Our body shop builds welding fixtures whose clamp arms are closed by air.
We need a pneumatic clamp cylinder with a rod lock, so that a clamped panel stays held when the air fails.

1. Volume is 3,000 a year. Works cost should stay under 170 euros, sensors included.
2. Stroke is 150 mm. Clamping (rod out) needs at least 1,400 N at 0.5 MPa. Speed reaches 500 mm/s and is set separately for each direction.
3. Air is unlubricated, 0.2 to 1.0 MPa, with a proof pressure of 1.5 MPa. Fittings have ISO 7 R 1/4 threads and must be able to enter from the top or either side.
4. With no air or power, the rod must resist 1,560 N pressing it in. It need not be held the other way.
5. Some arms put a guided load of up to 55 kg on the rod, pressing it in. The clamp must restart under that load at 0.2 MPa.
6. A fitter must be able to free the lock by hand, without air.
7. The panel ends the clamping stroke. On the return the rod runs to its end and must be slowed there.
8. The arm and the fixture each offer a tongue for a 19.5 mm gap, rounded to 15 mm radius about a 12 mm pin. With the rod in, the fixture's pin lies 86.5 mm behind the arm's pin and 35 mm below the rod's axis. Supply both pins.
9. Limits with the rod in, leads excluded: 420 mm long, 85 mm wide, 120 mm high, 3.6 kg.
10. Both ends of the stroke must give a 24 V signal through an M12 plug, at positions we can adjust. The signals must survive welding fields.
11. Weld spatter lands on the rod. Duty is one cycle a minute over two shifts.

# The design

**Decisions**

1. **Bore: 63 mm.** At 0.5 MPa a 50 mm bore pushes 982 N, which is too little. A 63 mm bore gives 0.5 × 3,117 mm² = 1,559 N, leaving a tenth for friction. An 80 mm bore would use 1.6 times the air. At 1.0 MPa the push is 3,117 N and the pull 2,803 N.

2. **An offset pivot bends the rod.** The force between two free pins runs along the line joining them, not along the rod.
   - Rod in: the side load at the fork is 3,117 × 35/86.5 = 1,261 N, and each pin carries 3.4 kN.
   - Rod out: it falls to 3,117 × 35/236.5 = 461 N, but acts 221 mm ahead of the front bush. That is 102 N·m, or 130 MPa in a 20 mm rod. A 16 mm rod would see 253 MPa on every full-pressure stroke, so I take 20 mm. Its weakest place is the 13.8 mm thread relief at the fork: with the rod in, 1,261 N × 42 mm gives 205 MPa there if the tight shoulder takes no share. The notch and fatigue aren't in that sum and must be worked out before release.
   - Two bushes 76 mm apart between centres guide the rod. The front one, 20 mm long, carries up to 2.6 kN, or 6.5 MPa; the rear one, 10 mm long, up to 1.4 kN, or 7 MPa. Both are oil-filled sintered bronze, because the air brings no oil.

3. **The load does the gripping.** A check valve in the air line holds only while no seal leaks. A spring-closed brake must make all its own grip: at a friction of 0.15, 1,560 N needs 10.4 kN of normal force. A ring that tilts on the rod needs only a light spring, since a load pressing the rod in tilts it further. It holds one way, which is all that is asked.

4. **The lever sets the friction needed.** The ring rests on a pivot 25.5 mm below the rod's axis. Its bore is a 2.5 mm land running out in two crowns of 8 mm radius. Tilted 0.83 degrees, they touch the rod 3.0 mm apart along its length.
   - The ring locks itself from a friction of 3.0/(2 × 25.5) = 0.06. Half the lever would need 0.12, too close to what an oily rod gives.
   - The price is contact force: 1,560 × 25.5/3.0 = 13 kN at each crown, or 12.3 kN as the load tilts the ring further, which also raises the friction needed to 0.07. I estimate 1.9 GPa there, so the ring is hardened 100Cr6 and the rod has a hard skin.

5. **The return air frees the lock.** The ring is its own piston in a 66 mm bore, with 3,107 mm². The front ports fill the room behind it before the air reaches the speed valves, so no separate release line is needed. The 88 N spring acts 46 mm from the pivot and the air 25.5 mm, so they balance at 88 × 46/(25.5 × 3,107) = 0.05 MPa. Air can press on either side of the rod seal, so it is an X-ring.

6. **Restart lifts the load first.** The fixture's valve fills the rear ports first. At 0.2 MPa the piston gives 623 N against the 540 N of 55 kg, which takes the load off the ring. Then the front ports free it. A 24 V pressure switch on a tee at the rear port, part of the fixture's air line, proves the first step.

7. **A closed barrel.** A tube with a rear cover and tie rods adds a cover, four rods and a seal, and leaves rods in the spatter. A one-piece cup avoids these, and 3,000 a year can carry its forging die. It screws onto the rod cover: a 3 mm land centres it, and the M66 × 1 thread only draws it tight.

8. **Cushion at the rear, bare stop in front.** A 20 mm spigot enters a seal about 12 mm before the rod is in, and the trapped air leaves past a needle. The panel normally ends the other stroke, so a front cushion would add length and cost for little use. I allow 0.4 J on the bare stop: about 1.2 kg of moving parts plus 2 kg on the fork at 500 mm/s, or 55 kg at 120 mm/s.

9. **One valve cavity, used five times.** Each end has a speed needle and a ball check valve in parallel. Air enters freely and leaves past the needle, so each direction has its own setting. The three needles are one part, and all five cavities share their recess, thread size and seat, which serves the cost aim. A check valve's narrowest passages, at its seat and round its lifted ball, are about 24 mm² each.

10. **Signals and spatter.** A ring magnet on the piston works reed switches made for welding fields. They slide on a rod beside the top ports and clamp anywhere over 150 mm. Two split bronze rings scrape the piston rod ahead of its seals.

**How the pieces are made**

- Barrel: 6061 cup extruded backward in a closed die, T6, turned, milled out to its floor, honed, hard anodised.
- Rod cover: slice of 6061 extrusion, turned at both ends, then milled and drilled.
- Lock housing: A356 investment casting, T6. Lock bore and bush seat are cut in one chucking.
- Lock ring: turned, induction-hardened, with land and crowns ground together by one dressed wheel. Its pivot is turned, hardened and ground.
- Piston rod: bar bought hardened, ground and chromed. Only its ends, flats and pin hole are cut, which saves our own grinding and plating.
- Fork: ductile iron sand casting with a cored slot.
- Piston, magnet holder, spigot, needles, check caps, spacers and clevis pins: turned from bar.
- Switch brackets: sawn from extrusion. Switch rod: milled and ground from bar. Springs: coiled wire. Release cover: stamped stainless strip.
- Bought: bushes, seals, wear ring, scraper, filter, magnet, balls, switches with leads, plugs, dust caps, retaining rings, dowel, spring pin, split pins, washers and screws.

**Connections**

- Each end has three ports. The side ones are plugged and the top ones capped.
- Each switch has a 6 mm lead and an M12 plug. With a switch at the very rear, the air line has to take a side port to clear the lead, which falls short of the brief.

**Assembly**

1. Press the bushes and filter into the housing; fit the scraper and brake spring.
2. Insert the lock ring and hold it square with an M3 release bolt through the top.
3. Fit pivot, dowel, bush and seals to the rod cover; join it to the housing with four M5 screws.
4. Tighten and pin the fork on its rod. Push the rod in from the front, tail first, so that no seal passes the flats or the fork's thread.
5. Stack magnet holder, O-ring and piston; tighten the spigot to 25 N·m.
6. Fit the barrel's cushion seal and sealing balls, and screw it onto its own cover. The barrel's ports were cut with the pair tight, so they line up with the cover's.
7. Fit valves, plugs, switch rod and one switch; pack the second switch and the pins loose. Remove the release bolt before use and screw the release cover on.

**Service**

- One screw frees the release cover. With no load on the rod, the bolt, or a screwdriver in the ring's groove, then opens the lock without air.

**Check against the brief**

- Volume: the processes are chosen for 3,000 a year, but machine times aren't worked out. Cost: not costed, and needs those times and suppliers' prices to compare with 170 euros; the closed barrel, bought rod bar and shared valve cavities serve it.
- Stroke 150 mm: met, as 182 mm to the barrel's floor less 11.5 mm of cover and 20.5 mm of piston. Force: 1,559 N before friction, but missed after it: at a friction of 0.1 the bushes take 160 N with the rod out and the ring 100 N, which leaves 1,299 N. The bore must grow to about 70 mm, with a lock ring to match, for 0.5 × 3,848 = 1,924 N; width grows to about 81 mm, and rod stress, the load on the lock and mass must be worked out again. Friction to be tested.
- 500 mm/s each way: to be tested. The check valves and needle seats are the narrow points.
- Proof pressure 1.5 MPa: to be tested. Barrel hoop stress is 19 MPa at its thin mouth. Two drilled ducts are shut only by pressed balls, each loaded with 48 N.
- Ports on three sides: met at the front, with three 1/4 ports to ISO 7-1. Missed at the rear when a switch there sends its lead over the top port; the lead must be made to leave another way.
- Holding 1,560 N: to be tested; contact pressure and wear are estimates. The ring also drags as the rod extends, at a friction of 0.1 with 88 × 46/(25.5 + 3.0/0.2) = 100 N.
- Restart with 55 kg at 0.2 MPa: missed on the way out, as the 83 N to spare cannot drag the ring along; the larger bore gives 230 N, of which the ring takes 100 N and the bushes, with the rod in and at a friction of 0.1, 68 N. Whether the 62 N left can move the seals is to be tested. If the valve skips the first step, I estimate 0.3 MPa to free this load and 0.65 MPa for 1,560 N. The load then runs in with no air behind the piston, so the pressure switch must close before the valve may feed the front. With the larger bore, 55 kg needs 540/3,848 = 0.14 MPa and the check valve 0.02 MPa, so the switch is set to 0.18 MPa; the 63 mm bore would need 0.19 MPa, too near the lowest supply. The port fills before the room behind the piston, so the controller waits one second more. Whether that is long enough is to be tested.
- Hand release: met with no load on the rod, at 88 × 46/58 = 70 N on the ring's rim; to be tested with a load pressing it in, which jams the ring. Once freed, that load would fall, so the fixture needs a jack that first takes it off the ring and then lets it down.
- Slowed return: to be tested with the heaviest arm. A full-speed clamping stroke without a panel is limited to 2 kg on the fork.
- Tongues, pins and pivot position: met. Both gaps are 19.5 mm, with 17 mm (fork) and 18.5 mm (housing) from pin to floor for the 15 mm radius; two 12 mm pins are supplied, and the pivot lies 86.5 mm behind and 35 mm below.
- Size: 376 × 74 × 105 mm against 420 × 85 × 120 mm, met. Mass: about 3.2 kg estimated as mounted, and the second switch and pins add about 0.2 kg. That is too near 3.6 kg for an estimate, so it must be summed piece by piece; open with the larger bore too.
- Adjustable signals, 24 V, M12: a switch slides 158 mm for the magnet's 150 mm, but the supplier must give the reed's place in its case to show that both ends are reached. The second switch is still to be clamped on. Welding fields, spatter and duty: to be tested. Unlubricated air: the bushes hold oil, but the seals need a grease that leaves the lock its friction, not chosen yet.

The model that follows still has the 63 mm bore and the lead over the rear top port, which hold up its release. The pressure switch and the jack belong to the fixture and are not drawn. Before any arm loads the rod, the switch's setting and wait must be tested and the jack settled.

design.py (build123d, millimetres) builds the pieces and their assembly, and ends with product, the parts list, where each made piece names the folder of its shop programs. Its other words: bodies: what moves as one, the first standing still; joins: how the copies of a body hold; joints: a tree, each at 0 in the pose drawn; after: joints that move first; holds_by: the pair that keeps a setting, or hand, or load; lifts_off: kept on by its weight, or free to be pulled out; stops: copies that meet at the end of a range; springs: their two ends; cables: drawn only; order: each copy with the way it comes from, and how far; show: about six seconds of the product at work; stands: false if it is held, hung or bolted down; mounted: what a wall, door or bench holds; beside: lies by the product; part_of: the larger machine; in_place: wound, tied or threaded where it sits; yearly: how many are made in a year; spec: the ratings, loads, sizes and flows of such a product; drives: what moves each axis; tools: tool points with their payload. Part 1 of 2:

FILE: design.py
"""Pneumatic clamp cylinder with a one-way rod lock: 63 mm bore, 150 mm stroke, fork end, two reed switches."""
import functools
from math import acos, atan2, degrees, hypot, pi, radians, sin, sqrt, tan

from build123d import *


# ---------------------------------------------------------------- main sizes
BORE, STROKE = 63, 150
ROD_D, ROD_PLAY = 20, 0.04  # h6 bar, sold hardened, chromed and polished; its play in the bushes and in the released lock
SQUARE, SQUARE_R = 74, 5
PIN_D, GAP = 12, 19.5  # clamp cylinder standard: 12 H8 pin bores, 19.5 mm clevis
PIVOT_DROP, EAR_BELOW = 35, 12
AXIS_Z = PIVOT_DROP + EAR_BELOW
SEAM_X = 146  # from the fork's tip to the joint of lock housing and rod cover
BOLT_PITCH, BOLT_D, BOLT_L = 59, 5, 30
BOLTS = [(y * BOLT_PITCH / 2, z * BOLT_PITCH / 2) for y in (-1, 1) for z in (-1, 1)]
CORD, CORD_GROOVE, CORD_DEPTH = 1.5, 2, 1.2  # all O-rings
EDGE = 0.5

# Ports, on three faces: Rc 1/4 (ISO 7-1), cut parallel as Rp 1/4
PORT_D, PORT_PITCH, PORT_DRILL = 13.16, 1.337, 11.5
PORT_THREAD, PORT_DEEP, PLUG_L = 13.7, 16, 8.5  # 11 of full thread and the tap's lead
PORT_FACE, PLUG_PROUD = 34.5, 1.5
PORT_SIDES = (0, 90, -90)  # turned about the rod, from the top
CAP_D, CAP_T, CAP_PROUD, CAP_TAB = 16.5, 0.8, 2.5, 12.5

# Needle valves: radii are measured from the rod's axis, with the needle shut
NEEDLE_D, NEEDLE_PITCH, NEEDLE_DRILL = 10, 0.75, 9.3
NEEDLE_RECESS_D, NEEDLE_RECESS_R = 12, 32.5
NEEDLE_BORE_D, NEEDLE_BORE_R, NEEDLE_THREAD_R = 10.5, 25.4, 16
DUCT_D, SEAT_R = 6, 13.5  # seats and ducts pass the air for 500 mm/s
NEEDLE_LIFT, SPEED_OPEN, CUSHION_OPEN = 3, 1.5, 0.3  # full lift, and as set
NEEDLE_STEM_D, NEEDLE_TIP_D, NEEDLE_CONE = 6.6, 5, 2.4
NEEDLE_TIP_R = SEAT_R - NEEDLE_CONE * (DUCT_D - NEEDLE_TIP_D) / (NEEDLE_STEM_D - NEEDLE_TIP_D)
NEEDLE_SHOULDER = NEEDLE_RECESS_R - NEEDLE_LIFT - NEEDLE_TIP_R  # from the tip
NEEDLE_HEAD_L, NEEDLE_THREAD_FROM, NEEDLE_RELIEF = 3.6, 5.5, 1.3
NEEDLE_TOP_D, NEEDLE_TOP_L, NEEDLE_KEY, NEEDLE_KEY_DEEP = 6, 2.3, 3, 2.5
NEEDLE_L = NEEDLE_SHOULDER + NEEDLE_TOP_L
NEEDLE_GROOVE = NEEDLE_SHOULDER - (NEEDLE_HEAD_L + CORD_GROOVE) / 2

# Check valves, one for each speed needle: air comes in freely and leaves only past the needle
CHECK_BALL_D, CHECK_LIFT, CHECK_BORE_R, CHECK_THREAD_R = 7.5, 2, 29.5, 23.8
CHECK_BALL_R = SEAT_R + sqrt(CHECK_BALL_D ** 2 - DUCT_D ** 2) / 2  # its centre, on the seat
CHECK_SPRING_D, CHECK_WIRE, CHECK_FREE, CHECK_COILS = 5.5, 0.4, 8.5, 6  # opens at 0.02 MPa
CHECK_CAP_R, CHECK_PIN_D, CHECK_HEAD_D, CHECK_HEAD_L, CHECK_KEY, CHECK_KEY_DEEP = 25, 4.2, 11.8, 2, 4, 3

# Rod cover: x from its front face
COVER_L, CHANNEL_W, CHANNEL_FLOOR_W = 20, 40, 35
COVER_PORT_X, COVER_PORT_Y = 10.5, 3
VALVE_X, VALVE_Y = 10, 8  # speed needle and check valve, side by side underneath
PILOT_L, PILOT_GROOVE_X = 4, -2.5
SPIGOT_L, SPIGOT_LAND, JOINT_D, JOINT_PITCH = 11.5, 3, 66, 1
JOINT_SEAL_D, JOINT_PLAY = 66.7, 0.04  # the land centres the barrel, the thread only draws it tight
GALLERY_D, GALLERY_END = 24, 14
ROD_CLEAR_D, BUSH_D, COVER_BUSH_L = 21, 24, 10
ROD_SEAL_D, ROD_SEAL_X, ROD_SEAL_W, ROD_SEAL_CORD, ROD_SEAL_BACK_D = 26.2, 15.5, 4, 3.53, 20.4  # an X-ring: air presses on either side
DUCT_R, CHECK_DUCT_R = 18.2, 20.5
BOLT_THREAD, BOLT_DRILLED = 12, 15
DOWEL_D, DOWEL_L, DOWEL_IN, DOWEL_Y, DOWEL_Z = 4, 10, 6, 21.5, -31  # the lock housing fits one way only

# Piston group: x from the rod's shoulder
PISTON_D, HOLDER_D, HOLDER_T, MAGNET_D, MAGNET_BORE, MAGNET_T = 62, 61, 2.3, 60, 44, 5
HOLDER_L = HOLDER_T + MAGNET_T + 0.2  # the nut clamps the hub; the magnet is bonded on it
STOP_D, DISH_D, DISH = 32, 46, 0.5  # a boss ahead and a dish behind let air under the piston at the ends of its stroke
PISTON_L, PISTON_BORE, LAND = 13, 14, 1.5
SEAL_ROOT_D, SEAL_W, WEAR_ROOT_D, WEAR_W = 53, 4.5, 60, 4
STACK_L = HOLDER_L + PISTON_L
CUSHION_D, CUSHION_L, CUSHION_CONE, CUSHION_SUNK, CUSHION_KEY, CUSHION_KEY_DEEP = 20, 18, 3, 3.5, 12, 6
NUT_D, NUT_PITCH, NUT_L = 12, 1.25, 11.5  # tightened to 25 N m: 10 kN, against a pull of 2.8

# Barrel: x from its mouth
BARREL_X, BARREL_D, BARREL_L = SEAM_X + COVER_L, 72, 210
HONED_D = BORE + 0.05  # 63 H9 once it is anodised
FLOOR = SPIGOT_L + STROKE + STACK_L
MOUTH_L, JOINT_END, JOINT_RELIEF, BORE_FROM = 5.5, 12, 2, 16.5
CUSHION_SEAT_D, CUSHION_SEAT_L, RECESS_D, RECESS_L = 28, 6, 21, 16
DIMPLE_D, DIMPLE = 30, 0.5
BARREL_PORT_X, FLAT_FROM, FLAT_R = 200, 184.5, 20
SPEED_SIDE, SPEED_X, CUSHION_SIDE, CUSHION_X = 45, 195, -45, 198
THROAT_R, CROSS_X, CHECK_Y = 15.5, 202.5, 4  # cross ducts join the three ports and the check valve's seat
RISER_X, RISER_Y, RISER_TOP, BALL_D, BALL_Z = 196.5, -16, 12, 6.5, -28  # ports to speed needle
BALL_SEAT_D = 6.38  # a 1/4 inch reamer, 0.03 over
WELL_D, WELL_Y, WELL_Z = 15, 14, -18.3  # in the floor: the check valve and the cushion's bypass open into it
BYPASS_D, BYPASS_X, BYPASS_TOP = 4, 195, 10  # well to cushion needle

# Piston rod: x from its tip
FORK_L, ROD_TIP_X, ROD_END_D, ROD_END_PITCH = 57, 33, 16, 1.5  # M16 x 1.5
ROD_SHOULDER = FORK_L - ROD_TIP_X
PISTON_X = BARREL_X + SPIGOT_L + STROKE
ROD_STEP = PISTON_X - ROD_TIP_X
ROD_SEAT_L, ROD_RELIEF = 15.5, 3.15
ROD_LEAD_D, ROD_LEAD_L = 18.4, 3  # the rod goes through its seals tail first, by this 15 degree cone
ROD_L = ROD_STEP + STACK_L - CUSHION_SUNK + NUT_L
ROD_FLATS, ROD_FLAT_L, ROD_FLAT_TURN = 17, 8, 60

# Fork: x from its tip
EYE_R, FORK_W, ARM_W, SLOT_END, FORK_BODY_END = 15, 40, 37, 32, 51
HUB_D, PAD_X, PAD_W, PAD_L, PAD_Z = 29, 41, 13, 30, 19
SPRING_PIN_X, SPRING_PIN_D, FORK_DRAFT, PAD_BLEND = 39.5, 3, 2, 1.5

# Lock housing: x from its rear face, so ahead is negative
DRAFT, BLEND = 1, 1
FLANGE_T, SHOULDER_L, RIB_L, RIB_W, RIB_TIP, GUSSET = 24.5, 46, 50, 22, 15, 11
SHOULDER_SPAN, SHOULDER_BOTTOM = 42, -15
NOSE_L, NOSE_D, NOSE_CAST_D, NOSE_W, NOSE_BAND = 66, 48, 50, 42, 7
LIP_D, LIP_L, LIP_BORE = 30, 1, 26
SCRAPER_D, SCRAPER_X, SCRAPER_L = 28, -65.5, 4  # a closed groove
BLADE_D, BLADE_T, BLADE_X, BLADE_PITCH = 24.5, 0.7, 1.2, 0.8  # the scraper's two rings
NOSE_HOLE_PITCH, NOSE_HOLE_D, NOSE_THREAD, NOSE_SINK_D = 29, 4, 6, 4.8
NOSE_HOLES = [(y * NOSE_HOLE_PITCH / 2, z * NOSE_HOLE_PITCH / 2) for y in (-1, 1) for z in (-1, 1)]
PIVOT_X, EAR_W, EAR_FRONT, EAR_TOP, EAR_R, EAR_HEEL = -44.5, 44, -59, -13, 10, -38
GAP_TOP, GAP_R = -16.5, 5.5
TONGUE_ROOM, TONGUE_R = 30, 2  # over the pin the gap's corners are cut out, for a fixture's tongue of R15
EAR_BUSH_D, EAR_BUSH_L = 14, 12
BOLT_SINK_D, BOLT_SINK, BOLT_CLEAR_D = 10, 5, 5.5
LOCK_D, LOCK_DEEP = 66, 21.5  # the ring has 3107 mm2, against the piston's 2803
NOSE_BUSH_X, NOSE_BUSH_L, THROUGH_D = -60, 20, 25
SPRING_Z, SPRING_D, SPRING_WIRE, SPRING_POCKET_D, SPRING_POCKET = 20.5, 11, 1.6, 11.5, 24
SPRING_FREE, SPRING_COILS = 34, 9  # 88 N: the lock starts to grip at 0.05 MPa
RELEASE_X, RELEASE_SCREW_Y, VENT_Y, VENT_D = -17.5, -7.5, 20, 5
RELEASE_D, RELEASE_BOLT_D, RELEASE_BOLT_L = 5.8, 3, 8  # screwed into the ring, the bolt's head fills the hole and holds the ring square
VENT_DEEP, VENT_WAY_D, FLAP_SCREW_L = 8, 3, 4
FLAP_L, FLAP_W, FLAP_T, FLAP_Y, FLAP_HOLE_D, BUTTON_D, BUTTON_H = 21, 13, 0.5, -4, 3.4, 5, 1

# Lock ring: x from its front face
RING_D, RING_T, RING_TAIL_D, RING_CLEAR_D, RING_END_PLAY = 65, 13, 64.5, 22, 0.5
# The grip is a land that runs out in two crowns. At 1560 N each presses with 12.3 kN and 1.9 GPa, where the rod yields at 3.
# It locks itself from a friction of 0.06, and of 0.07 as it tilts under that load.
GRIP_D, GRIP_L, CROWN_R, CROWN_ANGLE = ROD_D + ROD_PLAY, 2.5, 8, 12
PRY_W, PRY_D = 3.15, 58
RING_SEAL_X, RING_SEAL_W, RING_SEAL_ROOT_D, RING_SEAL_INNER_D = 7, 4, 58, 27
GRIP_X = RING_SEAL_X / 2
FULCRUM_Z, FULCRUM_D, FULCRUM_IN, FULCRUM_CROWN = -25.5, 5, 7, 16
NOTCH_W, NOTCH_DEEP, NOTCH_TRAVEL = 5.2, 2, 0.8  # the pivot stands in this notch, and keys the ring
FULCRUM_L = FULCRUM_IN + LOCK_DEEP - PILOT_L - RING_END_PLAY - RING_T + NOTCH_DEEP
# Both crowns bear on the rod at 0.8 degrees. There is room for 4: 0.22 off the diameter, for load and wear.
TILT = round(degrees(acos((ROD_D / 2 + CROWN_R) / hypot(GRIP_D / 2 + CROWN_R, GRIP_L / 2)) - atan2(GRIP_L / 2, GRIP_D / 2 + CROWN_R)), 2)
HINGE_Z = FULCRUM_Z - RING_END_PLAY / sin(radians(TILT))  # the ring tilts and slides onto its pivot in one turn about this line

# Switch gear
RAIL_D, RAIL_Y, RAIL_Z, RAIL_PITCH, RAIL_END, RAIL_FLAT_L, RAIL_FLAT_T = 7, -13, 40.5, 195, 4, 9, 3.5
RAIL_SCREW_D, RAIL_SCREW_L, RAIL_HOLE_D, SPACER_D = 4, 16, 4.4, 7
COVER_RAIL_X = 15.5
BARREL_RAIL_X = COVER_RAIL_X + RAIL_PITCH - COVER_L
SPOT_D, SPOT_Z = 8, 32
SWITCH_X, SWITCH_L, SWITCH_W, SWITCH_H, BOSS_D, BOSS_L, LEAD_D = 296, 33, 13.5, 22, 10, 6, 6
BRACKET_L, BRACKET_IN, BRACKET_OUT, BRACKET_TOP, BRACKET_SLOT = 31, 9, -8.2, 17.5, 7.4  # y and z from the switch rod
BRACKET_BEVEL, BRACKET_FOOT, BRACKET_HEEL = (9, 6), -5.5, -4
CLAMP_PITCH, CLAMP_L = 16, 8
FIX_PITCH, FIX_Z, FIX_L, FIX_SINK = 22, 13.5, 16, 3.5  # screws through the switch
LEAD_Z = 5.5
PIN_L, PIN_PLAY, COTTER_PITCH, COTTER_HOLE_D = 57, 0.06, 50.5, 3.2  # 12 d9

X, Y, Z = Vector(1, 0, 0), Vector(0, 1, 0), Vector(0, 0, 1)
LOW = (Align.CENTER, Align.CENTER, Align.MIN)
HIGH = (Align.CENTER, Align.CENTER, Align.MAX)


# ---------------------------------------------------------------- sketches and holes
def outline(points, plane=Plane.XY, rounds=None):
    """A closed polygon; rounds gives corner radii by the corner's index."""
    with BuildSketch() as sketch:
        with BuildLine():
            Polyline(*points, close=True)
        make_face()
        for index, radius in (rounds or {}).items():
            fillet(sketch.vertices().sort_by_distance((*points[index], 0))[0], radius)
    return plane * sketch.sketch


def section(points, axis=Axis.X, rounds=None):
    """The half section of a round piece, from points (along the axis, diameter)."""
    if axis == Axis.X:
        return outline([(a, d / 2) for a, d in points], rounds=rounds)
    return outline([(d / 2, a) for a, d in points], Plane.XZ, rounds)


def band(start, width, inner, outer):
    return [(start, inner), (start, outer), (start + width, outer), (start + width, inner)]


def mirrored(points):
    """Half an outline, closed by its image across the first axis."""
    return points + [(a, -b) for a, b in reversed(points) if b]


def hole(at, along, d, depth, **more):
    """A drilled hole; more: tap, tap_depth, pitch, countersink, ream, and angle 180 for a flat floor."""
    return dict(at=tuple(Vector(at)), along=tuple(Vector(along)), d=d, depth=depth, **more)


def hole_section(h):
    r, depth = h.get("ream", h["d"]) / 2, h["depth"]
    point = h["d"] / 2 / tan(radians(h.get("angle", 118) / 2))
    wall = [(h["tap"] / 2, 0), (h["tap"] / 2, h["tap_depth"]), (r, h["tap_depth"])] if "tap" in h else [(r, 0)]
    if "countersink" in h:
        wall[:1] = [(h["countersink"] / 2, 0), (wall[0][0], h["countersink"] / 2 - wall[0][0])]
    end = [] if h.get("tap_depth") == depth else [(r, depth)]
    return outline([(0, 0), *wall, *end, (0, depth + point)], Plane(Plane(h["at"], z_dir=h["along"]).location * Plane.XZ.location))


def drill(holes):
    for h in holes:
        revolve(hole_section(h), Axis(h["at"], h["along"]), mode=Mode.SUBTRACT)


def around(angle, x, y, z):
    """A point of the top face, carried round the rod to another face."""
    return Vector(x, y, z).rotate(Axis.X, angle)


def radial(side, x, y, start, end, d, **more):
    return hole(around(side, x, y, start), around(side, 0, 0, -1), d, start - end, **more)


def port_hole(angle, x, y, end=PORT_FACE - PORT_DEEP):
    return radial(angle, x, y, PORT_FACE, end, PORT_DRILL, tap=PORT_D, pitch=PORT_PITCH, tap_depth=PORT_THREAD, countersink=14)


def valve_holes(angle, x, y, face, inside, bore_end=NEEDLE_BORE_R, thread_end=NEEDLE_THREAD_R):
    """Recess, sealing bore, thread and seat, for a needle or a check valve."""
    return [
        radial(angle, x, y, face, NEEDLE_RECESS_R, NEEDLE_RECESS_D, angle=180),
        radial(angle, x, y, NEEDLE_RECESS_R, bore_end, NEEDLE_BORE_D - 0.1, angle=180, ream=NEEDLE_BORE_D, countersink=NEEDLE_BORE_D + 0.8),
        radial(angle, x, y, bore_end, SEAT_R, NEEDLE_DRILL, angle=180, tap=NEEDLE_D, pitch=NEEDLE_PITCH, tap_depth=bore_end - thread_end),
        radial(angle, x, y, SEAT_R, inside, DUCT_D),
    ]


def riser_holes(x, y, top, d):
    """A duct drilled up from the barrel's underside, and the seat of the ball that shuts it."""
    floor = BALL_Z + BALL_D / 2
    return [hole((x, y, -BARREL_D / 2), Z, 6.3, BARREL_D / 2 + floor, angle=180, ream=BALL_SEAT_D), hole((x, y, floor), Z, d, top - floor)]


def rail_hole(angle, x, face):
    grip = RAIL_SCREW_L - (RAIL_Z + RAIL_FLAT_T / 2 - face)
    return radial(angle, x, RAIL_Y, face, face - grip - 3.2, 3.3, tap=RAIL_SCREW_D, tap_depth=grip + 1.5)


# ---------------------------------------------------------------- barrel
BARREL_OUTSIDE = [(0, BARREL_D - 2 * EDGE), (EDGE, BARREL_D), (BARREL_L - EDGE, BARREL_D), (BARREL_L, BARREL_D - 2 * EDGE)]
BARREL_END = [(BARREL_L, DIMPLE_D), (BARREL_L - DIMPLE, DIMPLE_D), (BARREL_L - DIMPLE, 0)]
BARREL_POCKET = [(FLOOR, CUSHION_SEAT_D + 2 * EDGE), (FLOOR + EDGE, CUSHION_SEAT_D), (FLOOR + CUSHION_SEAT_L, CUSHION_SEAT_D),
                 (FLOOR + CUSHION_SEAT_L, RECESS_D), (FLOOR + RECESS_L, RECESS_D), (FLOOR + RECESS_L, 0)]
JOINT_RELIEF_D = JOINT_D + 0.4
BARREL_MOUTH = [(0, JOINT_SEAL_D + 0.8), (0.8, JOINT_SEAL_D), (MOUTH_L, JOINT_SEAL_D), (MOUTH_L, JOINT_D), (JOINT_END, JOINT_D), (JOINT_END, JOINT_RELIEF_D),
                (JOINT_END + JOINT_RELIEF, JOINT_RELIEF_D), (JOINT_END + JOINT_RELIEF, JOINT_D - JOINT_PITCH), (BORE_FROM, HONED_D)]
THROATS = {a: THROAT_R if a == 90 else PORT_FACE - PORT_DEEP for a in PORT_SIDES}  # the near port goes on into the riser
BARREL_SIDE_HOLES = {a: [
    port_hole(a, BARREL_PORT_X, 0, THROATS[a]),
    radial(a, CROSS_X, 0, THROATS[a], 1 if a else -2, DUCT_D),
    radial(a, BARREL_RAIL_X, RAIL_Y, BARREL_D / 2, SPOT_Z, SPOT_D, angle=180),
    rail_hole(a, BARREL_RAIL_X, SPOT_Z),
] for a in PORT_SIDES}
BARREL_NEEDLE_HOLES = {a: valve_holes(a, x, 0, BARREL_D / 2, RECESS_D / 2 - 1) for a, x in ((SPEED_SIDE, SPEED_X), (CUSHION_SIDE, CUSHION_X))}
BARREL_CHECK_HOLES = valve_holes(180, CROSS_X, -CHECK_Y, BARREL_D / 2, 1, CHECK_BORE_R, CHECK_THREAD_R)
RISER_HOLES, BYPASS_HOLES = riser_holes(RISER_X, RISER_Y, RISER_TOP, DUCT_D), riser_holes(BYPASS_X, WELL_Y, BYPASS_TOP, BYPASS_D)
WELL = hole((FLOOR, WELL_Y, WELL_Z), X, WELL_D, CROSS_X - FLOOR, angle=180)
BARREL_HOLES = [*sum(BARREL_SIDE_HOLES.values(), []), *sum(BARREL_NEEDLE_HOLES.values(), []), *BARREL_CHECK_HOLES, *RISER_HOLES, *BYPASS_HOLES, WELL]


def make_barrel():
    with BuildPart() as barrel:
        revolve(section([*BARREL_OUTSIDE, *BARREL_END, *BARREL_POCKET[::-1], (FLOOR, HONED_D), *BARREL_MOUTH[::-1]]), Axis.X)
        for side in PORT_SIDES:
            with BuildSketch(Plane.XY.rotated((side, 0, 0)).offset(PORT_FACE)):
                SlotCenterPoint((BARREL_L + FLAT_R, 0), (FLAT_FROM + FLAT_R, 0), 2 * FLAT_R)
            extrude(amount=BARREL_D / 2 - PORT_FACE + 1, mode=Mode.SUBTRACT)
        drill(BARREL_HOLES)
    return barrel.part


# ---------------------------------------------------------------- rod cover
COVER_SIDE = [(SQUARE / 2, SQUARE / 2), (CHANNEL_W / 2, SQUARE / 2), (CHANNEL_FLOOR_W / 2, PORT_FACE), (-CHANNEL_FLOOR_W / 2, PORT_FACE), (-CHANNEL_W / 2, SQUARE / 2)]
COVER_SECTION = [tuple(Vector(p).rotate(Axis.Z, 90 * k))[:2] for k in range(4) for p in COVER_SIDE]
COVER_ROUNDS = {k: 1 if k % len(COVER_SIDE) else SQUARE_R for k in range(len(COVER_SECTION))}
COVER_END = COVER_L + SPIGOT_L
PILOT_D = LOCK_D - 0.05
PILOT = [(-PILOT_L, PILOT_D - 0.6), (0.3 - PILOT_L, PILOT_D), (0, PILOT_D)]
SPIGOT = [(COVER_END, JOINT_D - 1.6), (COVER_END - 0.8, JOINT_D), (COVER_L + SPIGOT_LAND + 1, JOINT_D), (COVER_L + SPIGOT_LAND + 1, JOINT_SEAL_D - JOINT_PLAY),
          (COVER_L, JOINT_SEAL_D - JOINT_PLAY)]
COVER_GALLERY = [(-PILOT_L, GALLERY_D + 2 * EDGE), (EDGE - PILOT_L, GALLERY_D), (GALLERY_END, GALLERY_D), (GALLERY_END, ROD_SEAL_BACK_D)]
COVER_BUSH_X = COVER_END - EDGE - COVER_BUSH_L
COVER_SEAT = [(COVER_END, BUSH_D + 2 * EDGE), (COVER_END - EDGE, BUSH_D), (COVER_BUSH_X, BUSH_D), (COVER_BUSH_X, ROD_SEAL_BACK_D)]
COVER_SIDE_HOLES = {a: [
    port_hole(a, COVER_PORT_X, COVER_PORT_Y),
    radial(a, COVER_PORT_X, COVER_PORT_Y, PORT_FACE - PORT_DEEP, GALLERY_D / 2 - 2.5, DUCT_D),
    rail_hole(a, COVER_RAIL_X, PORT_FACE),
] for a in PORT_SIDES}
COVER_NEEDLE_HOLES = valve_holes(180, VALVE_X, VALVE_Y, PORT_FACE, 4)  # front speed needle
COVER_CHECK_HOLES = valve_holes(180, VALVE_X, -VALVE_Y, PORT_FACE, 4, CHECK_BORE_R, CHECK_THREAD_R)
COVER_DUCTS = [hole((COVER_END, y, -r), -X, DUCT_D, COVER_END - VALVE_X) for y, r in ((-VALVE_Y, DUCT_R), (VALVE_Y, CHECK_DUCT_R))]
COVER_BOLT_HOLES = [hole((0, y, z), X, 4.2, BOLT_DRILLED, tap=BOLT_D, tap_depth=BOLT_THREAD) for y, z in BOLTS]
FULCRUM_HOLE = hole((-PILOT_L, 0, FULCRUM_Z), X, FULCRUM_D - 0.2, FULCRUM_IN, angle=180, ream=FULCRUM_D, countersink=FULCRUM_D + 0.6)
COVER_DOWEL_HOLE = hole((0, DOWEL_Y, DOWEL_Z), X, DOWEL_D - 0.2, DOWEL_IN + 1.5, ream=DOWEL_D - 0.02, countersink=DOWEL_D + 0.6)
COVER_HOLES = [*sum(COVER_SIDE_HOLES.values(), []), *COVER_NEEDLE_HOLES, *COVER_CHECK_HOLES, *COVER_DUCTS, *COVER_BOLT_HOLES, FULCRUM_HOLE, COVER_DOWEL_HOLE]


def make_rod_cover():
    with BuildPart() as cover:
        extrude(outline(COVER_SECTION, Plane.YZ, COVER_ROUNDS), COVER_L, dir=X)
        revolve(section([(-PILOT_L, 0), *PILOT, (0, 0)]), Axis.X)
        revolve(section([(COVER_END, 0), *SPIGOT, (COVER_L, 0)]), Axis.X)
        revolve(section(band(PILOT_GROOVE_X, CORD_GROOVE, LOCK_D - 2 * CORD_DEPTH, SQUARE)), Axis.X, mode=Mode.SUBTRACT)
        revolve(section(band(COVER_L + SPIGOT_LAND, CORD_GROOVE, JOINT_SEAL_D - 2 * CORD_DEPTH, SQUARE)), Axis.X, mode=Mode.SUBTRACT)
        revolve(section([(-PILOT_L, 0), *COVER_GALLERY, *COVER_SEAT[::-1], (COVER_END, 0)]), Axis.X, mode=Mode.SUBTRACT)
        revolve(section(band(ROD_SEAL_X, ROD_SEAL_W, 0, ROD_SEAL_D)), Axis.X, mode=Mode.SUBTRACT)
        drill(COVER_HOLES)
    return cover.part


# ---------------------------------------------------------------- lock housing
SLOPE = tan(radians(DRAFT))
EAR_ROOT = (3 - FLANGE_T, 0.7 - SQUARE / 2)
EAR_OUTLINE = [(1 - FLANGE_T, EAR_TOP + 0.6), (EAR_FRONT, EAR_TOP), (EAR_FRONT, -AXIS_Z + (EAR_HEEL - EAR_FRONT) * SLOPE), (EAR_HEEL, -AXIS_Z), EAR_ROOT, (EAR_ROOT[0], EAR_ROOT[1] + 2)]
TOP = Plane((RELEASE_X, 0, SQUARE / 2 + RELEASE_X * SLOPE), x_dir=X.rotate(Axis.Y, -DRAFT), z_dir=Z.rotate(Axis.Y, -DRAFT))
NOSE_FRONT = -NOSE_L - LIP_L
NOSE_OUTSIDE = [(NOSE_FRONT, LIP_D - 2 * EDGE), (NOSE_FRONT + EDGE, LIP_D), (-NOSE_L, LIP_D), (-NOSE_L, NOSE_D - 2 * EDGE), (EDGE - NOSE_L, NOSE_D), (NOSE_BAND - NOSE_L - EDGE, NOSE_D)]
SCRAPER_SEAT = [(NOSE_FRONT, LIP_BORE + 0.6), (NOSE_FRONT + 0.3, LIP_BORE), (SCRAPER_X + SCRAPER_L, LIP_BORE), (SCRAPER_X + SCRAPER_L, ROD_CLEAR_D)]
LOCK_BORE = [(0, LOCK_D + 0.8), (-0.8, LOCK_D), (-LOCK_DEEP, LOCK_D)]
NOSE_BORE = [(-LOCK_DEEP, THROUGH_D), (NOSE_BUSH_X + NOSE_BUSH_L + 1, THROUGH_D), (NOSE_BUSH_X + NOSE_BUSH_L, BUSH_D), (NOSE_BUSH_X, BUSH_D), (NOSE_BUSH_X, ROD_CLEAR_D)]
BOLT_SINKS = [hole((-FLANGE_T, y, z), X, BOLT_SINK_D, BOLT_SINK, angle=180) for y, z in BOLTS]
BOLT_HOLES = [hole((0, y, z), -X, BOLT_CLEAR_D, FLANGE_T - BOLT_SINK + 1) for y, z in BOLTS]
NOSE_TAPS = [hole((-NOSE_L, y, z), X, 3.3, NOSE_THREAD + 2, tap=NOSE_HOLE_D, tap_depth=NOSE_THREAD, countersink=NOSE_SINK_D) for y, z in NOSE_HOLES]
SPRING_HOLE = hole((-LOCK_DEEP, 0, SPRING_Z), -X, SPRING_POCKET_D, SPRING_POCKET, angle=180)
HOUSING_DOWEL_HOLE = hole((0, DOWEL_Y, DOWEL_Z), -X, DOWEL_D + 0.2, DOWEL_L - DOWEL_IN + 1, countersink=DOWEL_D + 1)
EAR_HOLE = hole((PIVOT_X, -EAR_W / 2 - 1, -PIVOT_DROP), Y, EAR_BUSH_D - 0.5, EAR_W + 4, ream=EAR_BUSH_D)
TOP_HOLES = [
    hole(TOP.origin, -TOP.z_dir, RELEASE_D, 6),
    hole(TOP.origin + Y * RELEASE_SCREW_Y, -TOP.z_dir, 2.5, 8, tap=3, tap_depth=6.5),
    hole(TOP.origin + Y * VENT_Y, -TOP.z_dir, VENT_D - 0.2, VENT_DEEP, ream=VENT_D, countersink=VENT_D + 1.5),
    hole(TOP.origin + Y * VENT_Y, -TOP.z_dir, VENT_WAY_D, VENT_DEEP + 6),
]
HOUSING_HOLES = [*BOLT_SINKS, *BOLT_HOLES, *NOSE_TAPS, SPRING_HOLE, HOUSING_DOWEL_HOLE, EAR_HOLE, *TOP_HOLES]


def rib_outline(gusset):
    root, tip = RIB_W / 2 + (SHOULDER_L - FLANGE_T - gusset) * SLOPE, RIB_TIP / 2
    return mirrored([(-RIB_L, tip), (-SHOULDER_L, RIB_W / 2), (-FLANGE_T - gusset, root), (1 - FLANGE_T, root + gusset + bool(gusset))])


@functools.cache
def housing_body():
    """The outside of the casting, drafted toward the nose."""
    with BuildPart() as ears:
        extrude(outline(EAR_OUTLINE, Plane.XZ, {2: EAR_R, 3: EAR_R}), EAR_W, both=True)
        extrude(outline(mirrored([(EAR_FRONT - 1, EAR_W / 2 - SLOPE), (0, EAR_W / 2 - EAR_FRONT * SLOPE)])), SQUARE, both=True, mode=Mode.INTERSECT)
        fillet(ears.edges().filter_by(lambda e: abs(e.center().Y) > GAP and e.center().X < -FLANGE_T and e.center().Z < EAR_TOP - 1), BLEND)
    with BuildPart() as body:
        Box(FLANGE_T, 2 * SQUARE, 2 * SQUARE, align=(Align.MAX, Align.CENTER, Align.CENTER))
        span, wide = SHOULDER_SPAN + 0.5, SQUARE / 2 + 5
        shoulders = [(wide, SHOULDER_BOTTOM), (wide, span - wide), (0, span), (-wide, span - wide), (-wide, SHOULDER_BOTTOM)]
        extrude(outline(shoulders, Plane.YZ.offset(-FLANGE_T)), SHOULDER_L - FLANGE_T, dir=-X, taper=DRAFT)
        extrude(outline(rib_outline(0), Plane.XZ), wide, both=True)
        extrude(outline(rib_outline(GUSSET)), wide + 1, dir=Z)
        with BuildSketch(Plane.YZ):
            RectangleRounded(SQUARE, SQUARE, SQUARE_R)
        extrude(amount=-RIB_L - 1, taper=DRAFT, mode=Mode.INTERSECT)
        fillet(body.edges().filter_by(lambda e: e.center().X < 0.1 - FLANGE_T), BLEND)
        grown = (NOSE_L - FLANGE_T) * SLOPE
        with BuildSketch(Plane.YZ.offset(-FLANGE_T)):
            Circle(NOSE_CAST_D / 2 + grown)
            Rectangle(NOSE_W + 2 * grown, SQUARE, mode=Mode.INTERSECT)
        extrude(amount=FLANGE_T - NOSE_L, taper=DRAFT)
        add(ears.part)
    return body.part


def make_lock_housing():
    with BuildPart() as tongue:
        with BuildSketch(Plane.XY.offset(GAP_TOP)):
            with Locations((PIVOT_X, 0)):
                RectangleRounded(TONGUE_ROOM, GAP, GAP_R)
        extrude(amount=-AXIS_Z)
        fillet(tongue.faces().sort_by(Axis.Z)[-1].edges(), TONGUE_R)
    with BuildPart() as housing:
        add(housing_body())
        revolve(section([(NOSE_FRONT, 0), *NOSE_OUTSIDE[:3], (-NOSE_L, 0)]), Axis.X)
        revolve(section([*NOSE_OUTSIDE[3:], (NOSE_OUTSIDE[-1][0], SQUARE), (-NOSE_L, SQUARE)]), Axis.X, mode=Mode.SUBTRACT)
        revolve(section([(0, 0), *LOCK_BORE, *NOSE_BORE, *SCRAPER_SEAT[::-1], (NOSE_FRONT, 0)]), Axis.X, mode=Mode.SUBTRACT)
        revolve(section(band(SCRAPER_X, SCRAPER_L, 0, SCRAPER_D)), Axis.X, mode=Mode.SUBTRACT)
        with BuildSketch(Plane.YZ.offset(-FLANGE_T)):
            with Locations((0, GAP_TOP)):
                RectangleRounded(GAP, AXIS_Z, GAP_R, align=(Align.CENTER, Align.MAX))
        extrude(amount=-NOSE_L, mode=Mode.SUBTRACT)
        add(tongue.part, mode=Mode.SUBTRACT)
        drill(HOUSING_HOLES)
    return housing.part


def make_release_cover():
    """A dust cover. It is unscrewed and taken off to fit or remove the release bolt, or to lever the ring with a screwdriver."""
    with BuildPart() as flap:
        with BuildSketch():
            with Locations((0, FLAP_Y)):
                SlotOverall(FLAP_L, FLAP_W, rotation=90)
            with Locations((0, RELEASE_SCREW_Y)):
                Circle(FLAP_HOLE_D / 2, mode=Mode.SUBTRACT)
        extrude(amount=FLAP_T)
        with Locations((0, 0, FLAP_T)):
            Cone(BUTTON_D / 2 + BUTTON_H, BUTTON_D / 2, BUTTON_H, align=LOW)
        Cone(BUTTON_D / 2 + BUTTON_H, BUTTON_D / 2, BUTTON_H, align=LOW, mode=Mode.SUBTRACT)
    return flap.part


# ---------------------------------------------------------------- lock ring, pivot and spring
RING_OUTSIDE = [(0, RING_D - 2 * EDGE), (EDGE, RING_D), (RING_SEAL_X + RING_SEAL_W, RING_D), (RING_SEAL_X + RING_SEAL_W, RING_TAIL_D), (RING_T - 0.3, RING_TAIL_D), (RING_T, RING_TAIL_D - 0.6)]
GRIP_CORNER = GRIP_L / 2 + CROWN_R * tan(radians(CROWN_ANGLE / 2))  # from the middle of the land to where its cones would meet it
GRIP_MOUTH_D = GRIP_D + 2 * (GRIP_X - GRIP_CORNER) * tan(radians(CROWN_ANGLE))
RING_GRIP = [(0, GRIP_MOUTH_D), (GRIP_X - GRIP_CORNER, GRIP_D), (GRIP_X + GRIP_CORNER, GRIP_D), (RING_SEAL_X, GRIP_MOUTH_D)]
RING_BOLT_X = LOCK_DEEP + RELEASE_X
RING_GROOVES = [(RING_BOLT_X - PRY_W / 2, PRY_W, PRY_D), (RING_SEAL_X, RING_SEAL_W, RING_SEAL_ROOT_D)]
RING_BOLT_HOLE = radial(0, RING_BOLT_X, 0, PRY_D / 2, RING_D / 2 - RELEASE_BOLT_L - 2.5, 2.5, tap=RELEASE_BOLT_D, tap_depth=RELEASE_BOLT_L - (RING_D - PRY_D) / 2 + 1.2)
SPRING_L = round(SPRING_POCKET + (SPRING_Z - SPRING_D / 2 - HINGE_Z) * sin(radians(TILT)), 2)


def make_lock_ring():  # the grooves' roots have the grooving insert's corner radius
    with BuildPart() as ring:
        revolve(section([*RING_GRIP, (RING_SEAL_X, RING_CLEAR_D), (RING_T, RING_CLEAR_D), *RING_OUTSIDE[::-1]], rounds={1: CROWN_R, 2: CROWN_R}), Axis.X)
        for start, width, root in RING_GROOVES:
            revolve(section(band(start, width, root, LOCK_D)), Axis.X, mode=Mode.SUBTRACT)
        revolve(section(band(RING_SEAL_X, RING_SEAL_W, 0, RING_SEAL_INNER_D)), Axis.X, mode=Mode.SUBTRACT)
        with BuildSketch(Plane.YZ.offset(RING_T)):
            with Locations((0, FULCRUM_Z + NOTCH_TRAVEL / 2)):
                SlotCenterToCenter(NOTCH_TRAVEL, NOTCH_W, rotation=90)
        extrude(amount=-NOTCH_DEEP, mode=Mode.SUBTRACT)
        drill([RING_BOLT_HOLE])
    return ring.part


FULCRUM_GROUND_D, FULCRUM_FOOT_D, FULCRUM_LEAD = FULCRUM_D + 0.03, FULCRUM_D - 0.5, 0.7
FULCRUM_RIM = FULCRUM_L - FULCRUM_CROWN + sqrt(FULCRUM_CROWN ** 2 - FULCRUM_GROUND_D ** 2 / 4)


def make_lock_pivot():
    """Pressed to the floor of its hole in the rod cover; the ring rocks on its crown."""
    with BuildPart() as pivot:
        with BuildSketch(Plane.XZ):
            with BuildLine():
                Polyline((0, FULCRUM_L), (0, 0), (FULCRUM_FOOT_D / 2, 0), (FULCRUM_GROUND_D / 2, FULCRUM_LEAD), (FULCRUM_GROUND_D / 2, FULCRUM_RIM))
                RadiusArc((0, FULCRUM_L), (FULCRUM_GROUND_D / 2, FULCRUM_RIM), FULCRUM_CROWN)
            make_face()
        revolve(axis=Axis.Z)
    return pivot.part


def make_brake_spring():
    with BuildPart() as spring:
        revolve(section(band(0, SPRING_L, SPRING_D - 2 * SPRING_WIRE, SPRING_D), Axis.Z), Axis.Z)
    return spring.part


# ---------------------------------------------------------------- rod, fork and piston
ROD_SEAT_D = PISTON_BORE - 0.04
ROD_FRONT = [(0, ROD_END_D - 2.4), (1.2, ROD_END_D), (ROD_SHOULDER, ROD_END_D), (ROD_SHOULDER, ROD_D - 0.8), (ROD_SHOULDER + 1, ROD_D)]
ROD_TAIL = [(ROD_L, NUT_D - 2), (ROD_L - 1, NUT_D), (ROD_STEP + ROD_SEAT_L, NUT_D), (ROD_STEP + ROD_SEAT_L, ROD_SEAT_D - 1), (ROD_STEP + ROD_SEAT_L - 1, ROD_SEAT_D),
            (ROD_STEP, ROD_SEAT_D), (ROD_STEP, ROD_LEAD_D), (ROD_STEP - ROD_LEAD_L, ROD_D)]
ROD_RELIEFS = [(ROD_SHOULDER - ROD_RELIEF, ROD_RELIEF, 13.8), (ROD_STEP + ROD_SEAT_L, ROD_RELIEF, 10.2)]
ROD_HOLES = [radial(ROD_FLAT_TURN + 90, SPRING_PIN_X - ROD_TIP_X, 0, ROD_END_D / 2, -ROD_END_D / 2 - 1, SPRING_PIN_D)]


def make_piston_rod():
    with BuildPart() as rod:
        revolve(section([(0, 0), *ROD_FRONT, *ROD_TAIL[::-1], (ROD_L, 0)]), Axis.X)
        for start, width, root in ROD_RELIEFS:
            revolve(section(band(start, width, root, ROD_D)), Axis.X, mode=Mode.SUBTRACT)
        for side in (0, 180):
            with BuildSketch(Plane.XY.rotated((side, 0, 0)).offset(ROD_FLATS / 2)):
                with Locations((ROD_SHOULDER, 0)):
                    Rectangle(2 * ROD_FLAT_L, ROD_D)
            extrude(amount=ROD_D, mode=Mode.SUBTRACT)
        drill(ROD_HOLES)
    return rod.part


FORK_HOLES = [
    hole((EYE_R, -FORK_W / 2, 0), Y, PIN_D - 0.3, FORK_W + 2, ream=PIN_D, countersink=PIN_D + 2 * EDGE),
    hole((FORK_L, 0, 0), -X, ROD_END_D - ROD_END_PITCH, FORK_L - SLOT_END + 9, tap=ROD_END_D, pitch=ROD_END_PITCH, tap_depth=FORK_L - SLOT_END + 6, countersink=ROD_END_D + 1),
    hole((SPRING_PIN_X, -FORK_W / 2, 0), Y, SPRING_PIN_D, FORK_W + 0.5),
    hole((EYE_R, FORK_W / 2, 0), -Y, PIN_D, 1, countersink=PIN_D + 2 * EDGE),
]


@functools.cache
def fork_body():
    """The casting, parted between the arms."""
    rise = EYE_R + GAP / 2 * tan(radians(FORK_DRAFT))
    with BuildPart() as body:
        with BuildSketch(Plane.XZ):
            with Locations((EYE_R, 0)):
                Circle(rise)
                Rectangle(FORK_BODY_END - EYE_R, 2 * rise, align=(Align.MIN, Align.CENTER))
            fillet(vertices().group_by(Axis.X)[-1], 7)
        extrude(amount=ARM_W / 2, taper=FORK_DRAFT)
        fillet(body.faces().sort_by(Axis.Y)[0].edges(), 1.5)
        with Locations(Plane.XZ.offset(ARM_W / 2 - 2)), Locations((EYE_R, 0)):
            Cone(EYE_R - 0.5, EYE_R - 1.5, (FORK_W - ARM_W) / 2 + 2, align=LOW)
        with BuildSketch(Plane.XZ.offset(ARM_W / 2 - 2)):
            with Locations((PAD_X, 0)):
                RectangleRounded(PAD_W + 1, PAD_L - 1.2, 6)
        extrude(amount=(FORK_W - ARM_W) / 2 + 2, taper=12)
        mirror(about=Plane.XZ)
        pad = mirrored([(PAD_X - PAD_W / 2, 0), (PAD_X - PAD_W / 2 + 0.4, PAD_L / 2), (PAD_X + PAD_W / 2 - 0.4, PAD_L / 2), (PAD_X + PAD_W / 2, 0)])
        extrude(outline(pad, rounds={k: 5.5 for k in (1, 2, 4, 5)}), PAD_Z, dir=Z)
        fillet(body.edges(Select.NEW), PAD_BLEND)
        revolve(section([(PAD_X, 0), (PAD_X, HUB_D), (FORK_L - 1, HUB_D), (FORK_L, HUB_D - 2), (FORK_L, 0)]), Axis.X)
    return body.part


def make_fork():
    with BuildPart() as fork:
        add(fork_body())
        Box(2 * SLOT_END, GAP, 2 * PAD_Z, mode=Mode.SUBTRACT)
        drill(FORK_HOLES)
    return fork.part


HOLDER_OUTSIDE = [(HOLDER_L, MAGNET_BORE - 1.2), (HOLDER_L - EDGE, MAGNET_BORE - 0.2), (HOLDER_T, MAGNET_BORE - 0.2), (HOLDER_T, HOLDER_D), (DISH, HOLDER_D)]
HOLDER_STOP = [(0, STOP_D - 2 * DISH), (DISH, STOP_D)]  # the solid hub meets the rod cover, not the flange or the magnet
HOLDER_BORE = [(HOLDER_L, PISTON_BORE), (EDGE, PISTON_BORE), (0, PISTON_BORE + 2 * EDGE)]
PISTON_OUTSIDE = [(0, PISTON_D - 0.6), (0.3, PISTON_D), (PISTON_L - 0.3, PISTON_D), (PISTON_L, PISTON_D - 0.6)]
NUT_SINK_D = CUSHION_D + 0.2
PISTON_DISH = [(PISTON_L, DISH_D + 2 * DISH), (PISTON_L - DISH, DISH_D), (PISTON_L - DISH, NUT_SINK_D + 2 * EDGE), (PISTON_L - DISH - EDGE, NUT_SINK_D),
               (PISTON_L - CUSHION_SUNK, NUT_SINK_D), (PISTON_L - CUSHION_SUNK, PISTON_BORE)]
PISTON_GLAND = [(0, PISTON_BORE + 2 * CORD_DEPTH + 0.6), (0.3, PISTON_BORE + 2 * CORD_DEPTH), (CORD_GROOVE, PISTON_BORE + 2 * CORD_DEPTH), (CORD_GROOVE, PISTON_BORE)]
PISTON_GROOVES = [(LAND, SEAL_W, SEAL_ROOT_D), (2 * LAND + SEAL_W, WEAR_W, WEAR_ROOT_D)]
CUSHION_OUTSIDE = [(CUSHION_L, CUSHION_D - 2), (CUSHION_L - CUSHION_CONE, CUSHION_D), (0.3, CUSHION_D), (0, CUSHION_D - 0.6)]
CUSHION_PILOT = hole((0, 0, CUSHION_L), -Z, CUSHION_KEY + 0.1, CUSHION_L - NUT_L, angle=180)


def make_magnet_holder():
    with BuildPart() as holder:
        revolve(section([*HOLDER_OUTSIDE, *HOLDER_STOP[::-1], *HOLDER_BORE[::-1]], Axis.Z), Axis.Z)
    return holder.part


def make_piston():
    with BuildPart() as piston:
        revolve(section([*PISTON_OUTSIDE, *PISTON_DISH, *PISTON_GLAND[::-1]], Axis.Z), Axis.Z)
        for start, width, root in PISTON_GROOVES:
            revolve(section(band(start, width, root, BORE), Axis.Z), Axis.Z, mode=Mode.SUBTRACT)
    return piston.part


def make_cushion_spigot():  # also the piston's nut, with a socket that leaves its cone whole
    with BuildPart() as spigot:
        revolve(section([*CUSHION_OUTSIDE, (0, NUT_D), (CUSHION_L, NUT_D)], Axis.Z), Axis.Z)
        drill([CUSHION_PILOT])
        extrude(hexagon(CUSHION_KEY + 0.1, CUSHION_L), -CUSHION_KEY_DEEP, mode=Mode.SUBTRACT)
    return spigot.part


# ---------------------------------------------------------------- valves, switch gear and pins
NEEDLE_HEAD_D, NEEDLE_HEAD = NEEDLE_BORE_D - 0.1, NEEDLE_SHOULDER - NEEDLE_HEAD_L
NEEDLE_POINT = [(0, NEEDLE_TIP_D), (NEEDLE_CONE, NEEDLE_STEM_D), (NEEDLE_THREAD_FROM, NEEDLE_STEM_D), (NEEDLE_THREAD_FROM, NEEDLE_D - 1), (NEEDLE_THREAD_FROM + EDGE, NEEDLE_D),
                (NEEDLE_HEAD, NEEDLE_D), (NEEDLE_HEAD, NEEDLE_HEAD_D), (NEEDLE_SHOULDER, NEEDLE_HEAD_D)]
NEEDLE_TOP = [(NEEDLE_SHOULDER, NEEDLE_TOP_D), (NEEDLE_L - 0.3, NEEDLE_TOP_D), (NEEDLE_L, NEEDLE_TOP_D - 0.6)]
NEEDLE_GROOVES = [(NEEDLE_HEAD - NEEDLE_RELIEF, NEEDLE_RELIEF, NEEDLE_D - 1.2), (NEEDLE_GROOVE, CORD_GROOVE, NEEDLE_BORE_D - 2 * CORD_DEPTH)]
NEEDLE_PILOT = hole((0, 0, NEEDLE_L), -Z, NEEDLE_KEY, NEEDLE_KEY_DEEP + 0.5)


def make_needle():
    with BuildPart() as needle:
        revolve(section([(0, 0), *NEEDLE_POINT, *NEEDLE_TOP, (NEEDLE_L, 0)], Axis.Z), Axis.Z)
        for start, width, root in NEEDLE_GROOVES:
            revolve(section(band(start, width, root, NEEDLE_BORE_D), Axis.Z), Axis.Z, mode=Mode.SUBTRACT)
        drill([NEEDLE_PILOT])
        extrude(hexagon(NEEDLE_KEY, NEEDLE_L), -NEEDLE_KEY_DEEP, mode=Mode.SUBTRACT)
    return needle.part


CHECK_TIP_R = CHECK_BALL_R + CHECK_BALL_D / 2 + CHECK_LIFT
CHECK_PIN_L, CHECK_SHOULDER = CHECK_CAP_R - CHECK_TIP_R, NEEDLE_RECESS_R - CHECK_TIP_R  # from the cap's tip
CHECK_CAP_L = CHECK_SHOULDER + CHECK_HEAD_L

CHECK_OUTSIDE = [(0, CHECK_PIN_D - 0.6), (0.3, CHECK_PIN_D), (CHECK_PIN_L, CHECK_PIN_D), (CHECK_PIN_L, NEEDLE_D - 1), (CHECK_PIN_L + EDGE, NEEDLE_D), (CHECK_SHOULDER, NEEDLE_D),
                 (CHECK_SHOULDER, CHECK_HEAD_D), (CHECK_CAP_L - 0.3, CHECK_HEAD_D), (CHECK_CAP_L, CHECK_HEAD_D - 0.6)]
CHECK_GROOVE = (CHECK_SHOULDER - CORD_GROOVE, CORD_GROOVE, NEEDLE_BORE_D - 2 * CORD_DEPTH)
CHECK_PILOT = hole((0, 0, CHECK_CAP_L), -Z, CHECK_KEY, CHECK_KEY_DEEP + 0.5)
CHECK_SPRING_L = round(CHECK_CAP_R - CHECK_BALL_R - sqrt(CHECK_BALL_D ** 2 - (CHECK_SPRING_D - 2 * CHECK_WIRE) ** 2) / 2, 2)


def make_check_cap():  # its pin guides the spring and stops the ball
    with BuildPart() as cap:
        revolve(section([(0, 0), *CHECK_OUTSIDE, (CHECK_CAP_L, 0)], Axis.Z), Axis.Z)
        revolve(section(band(*CHECK_GROOVE, CHECK_HEAD_D), Axis.Z), Axis.Z, mode=Mode.SUBTRACT)
        drill([CHECK_PILOT])
        extrude(hexagon(CHECK_KEY, CHECK_CAP_L), -CHECK_KEY_DEEP, mode=Mode.SUBTRACT)
    return cap.part


def make_check_spring():
    return tube(CHECK_SPRING_D - 2 * CHECK_WIRE, CHECK_SPRING_D, CHECK_SPRING_L)


RAIL_HOLES = [hole((x, 0, RAIL_FLAT_T / 2), -Z, RAIL_HOLE_D, RAIL_FLAT_T + 1) for x in (0, RAIL_PITCH)]


def make_switch_rod():
    with BuildPart() as rail:
        revolve(section(band(-RAIL_END, RAIL_PITCH + 2 * RAIL_END, 0, RAIL_D)), Axis.X)
        with Locations(*[(x, 0, side * (RAIL_FLAT_T + RAIL_D) / 2) for x in (-RAIL_END, RAIL_PITCH + RAIL_END) for side in (-1, 1)]):
            Box(2 * RAIL_FLAT_L, 2 * RAIL_D, RAIL_D, mode=Mode.SUBTRACT)
        with BuildSketch():
            with Locations((RAIL_PITCH / 2, 0)):
                SlotCenterToCenter(RAIL_PITCH - 0.4, 2 * RAIL_END + 0.4)
        extrude(amount=RAIL_D, both=True, mode=Mode.INTERSECT)
        drill(RAIL_HOLES)
    return rail.part


FRONT_SPACER_L, REAR_SPACER_L = (RAIL_Z - RAIL_FLAT_T / 2 - face for face in (PORT_FACE, SPOT_Z))


def tube(bore, d, length):
    with BuildPart() as ring:
        revolve(section(band(0, length, bore, d), Axis.Z), Axis.Z)
    return ring.part


def make_front_spacer():
    return tube(RAIL_HOLE_D, SPACER_D, FRONT_SPACER_L)


def make_rear_spacer():
    return tube(RAIL_HOLE_D, SPACER_D, REAR_SPACER_L)


SLOT_IN, SLOT_OUT = RAIL_D / 2, RAIL_D / 2 - BRACKET_SLOT
BRACKET_SECTION = [(BRACKET_IN, BRACKET_HEEL), (BRACKET_IN, BRACKET_TOP), (BRACKET_OUT + BRACKET_BEVEL[0], BRACKET_TOP), (BRACKET_OUT, BRACKET_TOP - BRACKET_BEVEL[1]),
                   (BRACKET_OUT, BRACKET_FOOT), (SLOT_OUT, BRACKET_FOOT), (SLOT_OUT, RAIL_D / 2), (SLOT_IN, RAIL_D / 2), (SLOT_IN, BRACKET_HEEL)]
BRACKET_ROUNDS = {k: RAIL_D / 2 if k in (6, 7) else EDGE for k in range(len(BRACKET_SECTION))}
CLAMP_XS, FIX_XS = ([(BRACKET_L + side * pitch) / 2 for side in (-1, 1)] for pitch in (CLAMP_PITCH, FIX_PITCH))
FIX_GRIP = FIX_L - SWITCH_W + FIX_SINK
BRACKET_HOLES = [
    *[hole((x, BRACKET_OUT, 0), Y, 3.3, SLOT_OUT - BRACKET_OUT + 3.5, tap=4, tap_depth=SLOT_OUT - BRACKET_OUT + 2) for x in CLAMP_XS],
    *[hole((x, BRACKET_IN, FIX_Z), -Y, 2.5, FIX_GRIP + 2.5, tap=3, tap_depth=FIX_GRIP + 1) for x in FIX_XS],
]


def make_switch_bracket():
    with BuildPart() as bracket:
        extrude(outline(BRACKET_SECTION, Plane.YZ, BRACKET_ROUNDS), BRACKET_L, dir=X)
        drill(BRACKET_HOLES)
    return bracket.part


PIN_OUTSIDE = [(0, PIN_D - PIN_PLAY - 2), (1, PIN_D - PIN_PLAY), (PIN_L - 1, PIN_D - PIN_PLAY), (PIN_L, PIN_D - PIN_PLAY - 2)]
PIN_HOLES = [hole((-PIN_D / 2, 0, (PIN_L + side * COTTER_PITCH) / 2), X, COTTER_HOLE_D, PIN_D + 1) for side in (-1, 1)]


def make_clevis_pin():
    with BuildPart() as pin:
        revolve(section([(0, 0), *PIN_OUTSIDE, (PIN_L, 0)], Axis.Z), Axis.Z)
        drill(PIN_HOLES)
    return pin.part


# ---------------------------------------------------------------- bought parts
def hexagon(across, z):
    with BuildSketch(Plane.XY.offset(z)) as sketch:
        RegularPolygon(across / 2, 6, major_radius=False)
    return sketch.sketch


def shank(d, length):
    return [(-length, 0), (-length, 0.77 * d), (0.12 * d - length, d), (0, d)]


def make_cap_screw(d, length):
    """ISO 4762."""
    head, key = {3: (5.5, 2.5), 4: (7, 3), 5: (8.5, 4)}[d]
    with BuildPart() as screw:
        revolve(section([*shank(d, length), (0, head), (0.9 * d, head), (d, head - 0.2 * d), (d, 0)], Axis.Z), Axis.Z)
        extrude(hexagon(key, d), -0.55 * d, mode=Mode.SUBTRACT)
    return screw.part


def domed_head(d, length, head, rim, height, crown):
    with BuildSketch(Plane.XZ) as sketch:
        with BuildLine():
            Polyline((crown / 2, height), (0, height), *[(w / 2, z) for z, w in shank(d, length)], (head / 2, 0), (head / 2, rim))
            SagittaArc((crown / 2, height), (head / 2, rim), 0.3)
        make_face()
    return sketch.sketch


def make_button_screw():
    """ISO 7380 M4."""
    with BuildPart() as screw:
        revolve(domed_head(RAIL_SCREW_D, RAIL_SCREW_L, 7.6, 0.35, 2.2, 3.1), Axis.Z)
        extrude(hexagon(2.5, 2.2), -1.4, mode=Mode.SUBTRACT)
    return screw.part


def make_pan_screw():
    """ISO 7045 M3."""
    with BuildPart() as screw:
        revolve(domed_head(3, FLAP_SCREW_L, 5.6, 1.1, 2.4, 3.2), Axis.Z)
        with Locations((0, 0, 2.4)):
            Box(3, 0.7, 2.8, mode=Mode.SUBTRACT)
            Box(0.7, 3, 2.8, mode=Mode.SUBTRACT)
    return screw.part


def make_o_ring(bore):
    with BuildPart() as ring:
        Torus((bore + CORD) / 2, CORD / 2)
    return ring.part


def make_lip_seal(inner, outer, width):
    """A U-ring for the groove of these sizes, with its lips spread toward +z."""
    lip, flare = (outer - inner) / 3.2, (outer - inner) * 0.11
    points = [(0, inner + 0.2), (width * 0.75, inner - flare), (width, inner + lip / 2), (width, inner + lip), (width * 0.45, (inner + outer) / 2),
              (width, outer - lip), (width, outer - lip / 2), (width * 0.75, outer + flare), (0, outer - 0.2)]
    with BuildPart() as seal:
        revolve(section(points, Axis.Z), Axis.Z)
    return seal.part


def make_x_ring():
    """Four lobes, which seal both ways."""
    lobe = ROD_SEAL_CORD / 5
    with BuildPart() as seal:
        with BuildSketch(Plane.XZ):
            with Locations(((ROD_D + ROD_SEAL_D) / 4, 0)):
                Rectangle(ROD_SEAL_CORD - lobe, ROD_SEAL_CORD - lobe)
                with GridLocations(ROD_SEAL_CORD - 2 * lobe, ROD_SEAL_CORD - 2 * lobe, 2, 2):
                    Circle(lobe)
        revolve(axis=Axis.Z)
    return seal.part


def make_piston_seal():
    """Double-acting, for a 63 x 53 x 4.5 groove."""
    with BuildPart() as seal:
        with BuildSketch(Plane.XZ):
            with Locations(((BORE + SEAL_ROOT_D) / 4, 0)):
                SlotOverall((BORE - SEAL_ROOT_D) / 2 + 0.8, 3.6)
        revolve(axis=Axis.Z)
    return seal.part


def make_wear_ring():
    with BuildPart() as ring:
        revolve(section(band(0.1, WEAR_W - 0.2, WEAR_ROOT_D, BORE - 0.1), Axis.Z), Axis.Z)
        Box(BORE, 1.5, 4 * WEAR_W, align=(Align.MIN, Align.CENTER, Align.CENTER), mode=Mode.SUBTRACT)
    return ring.part
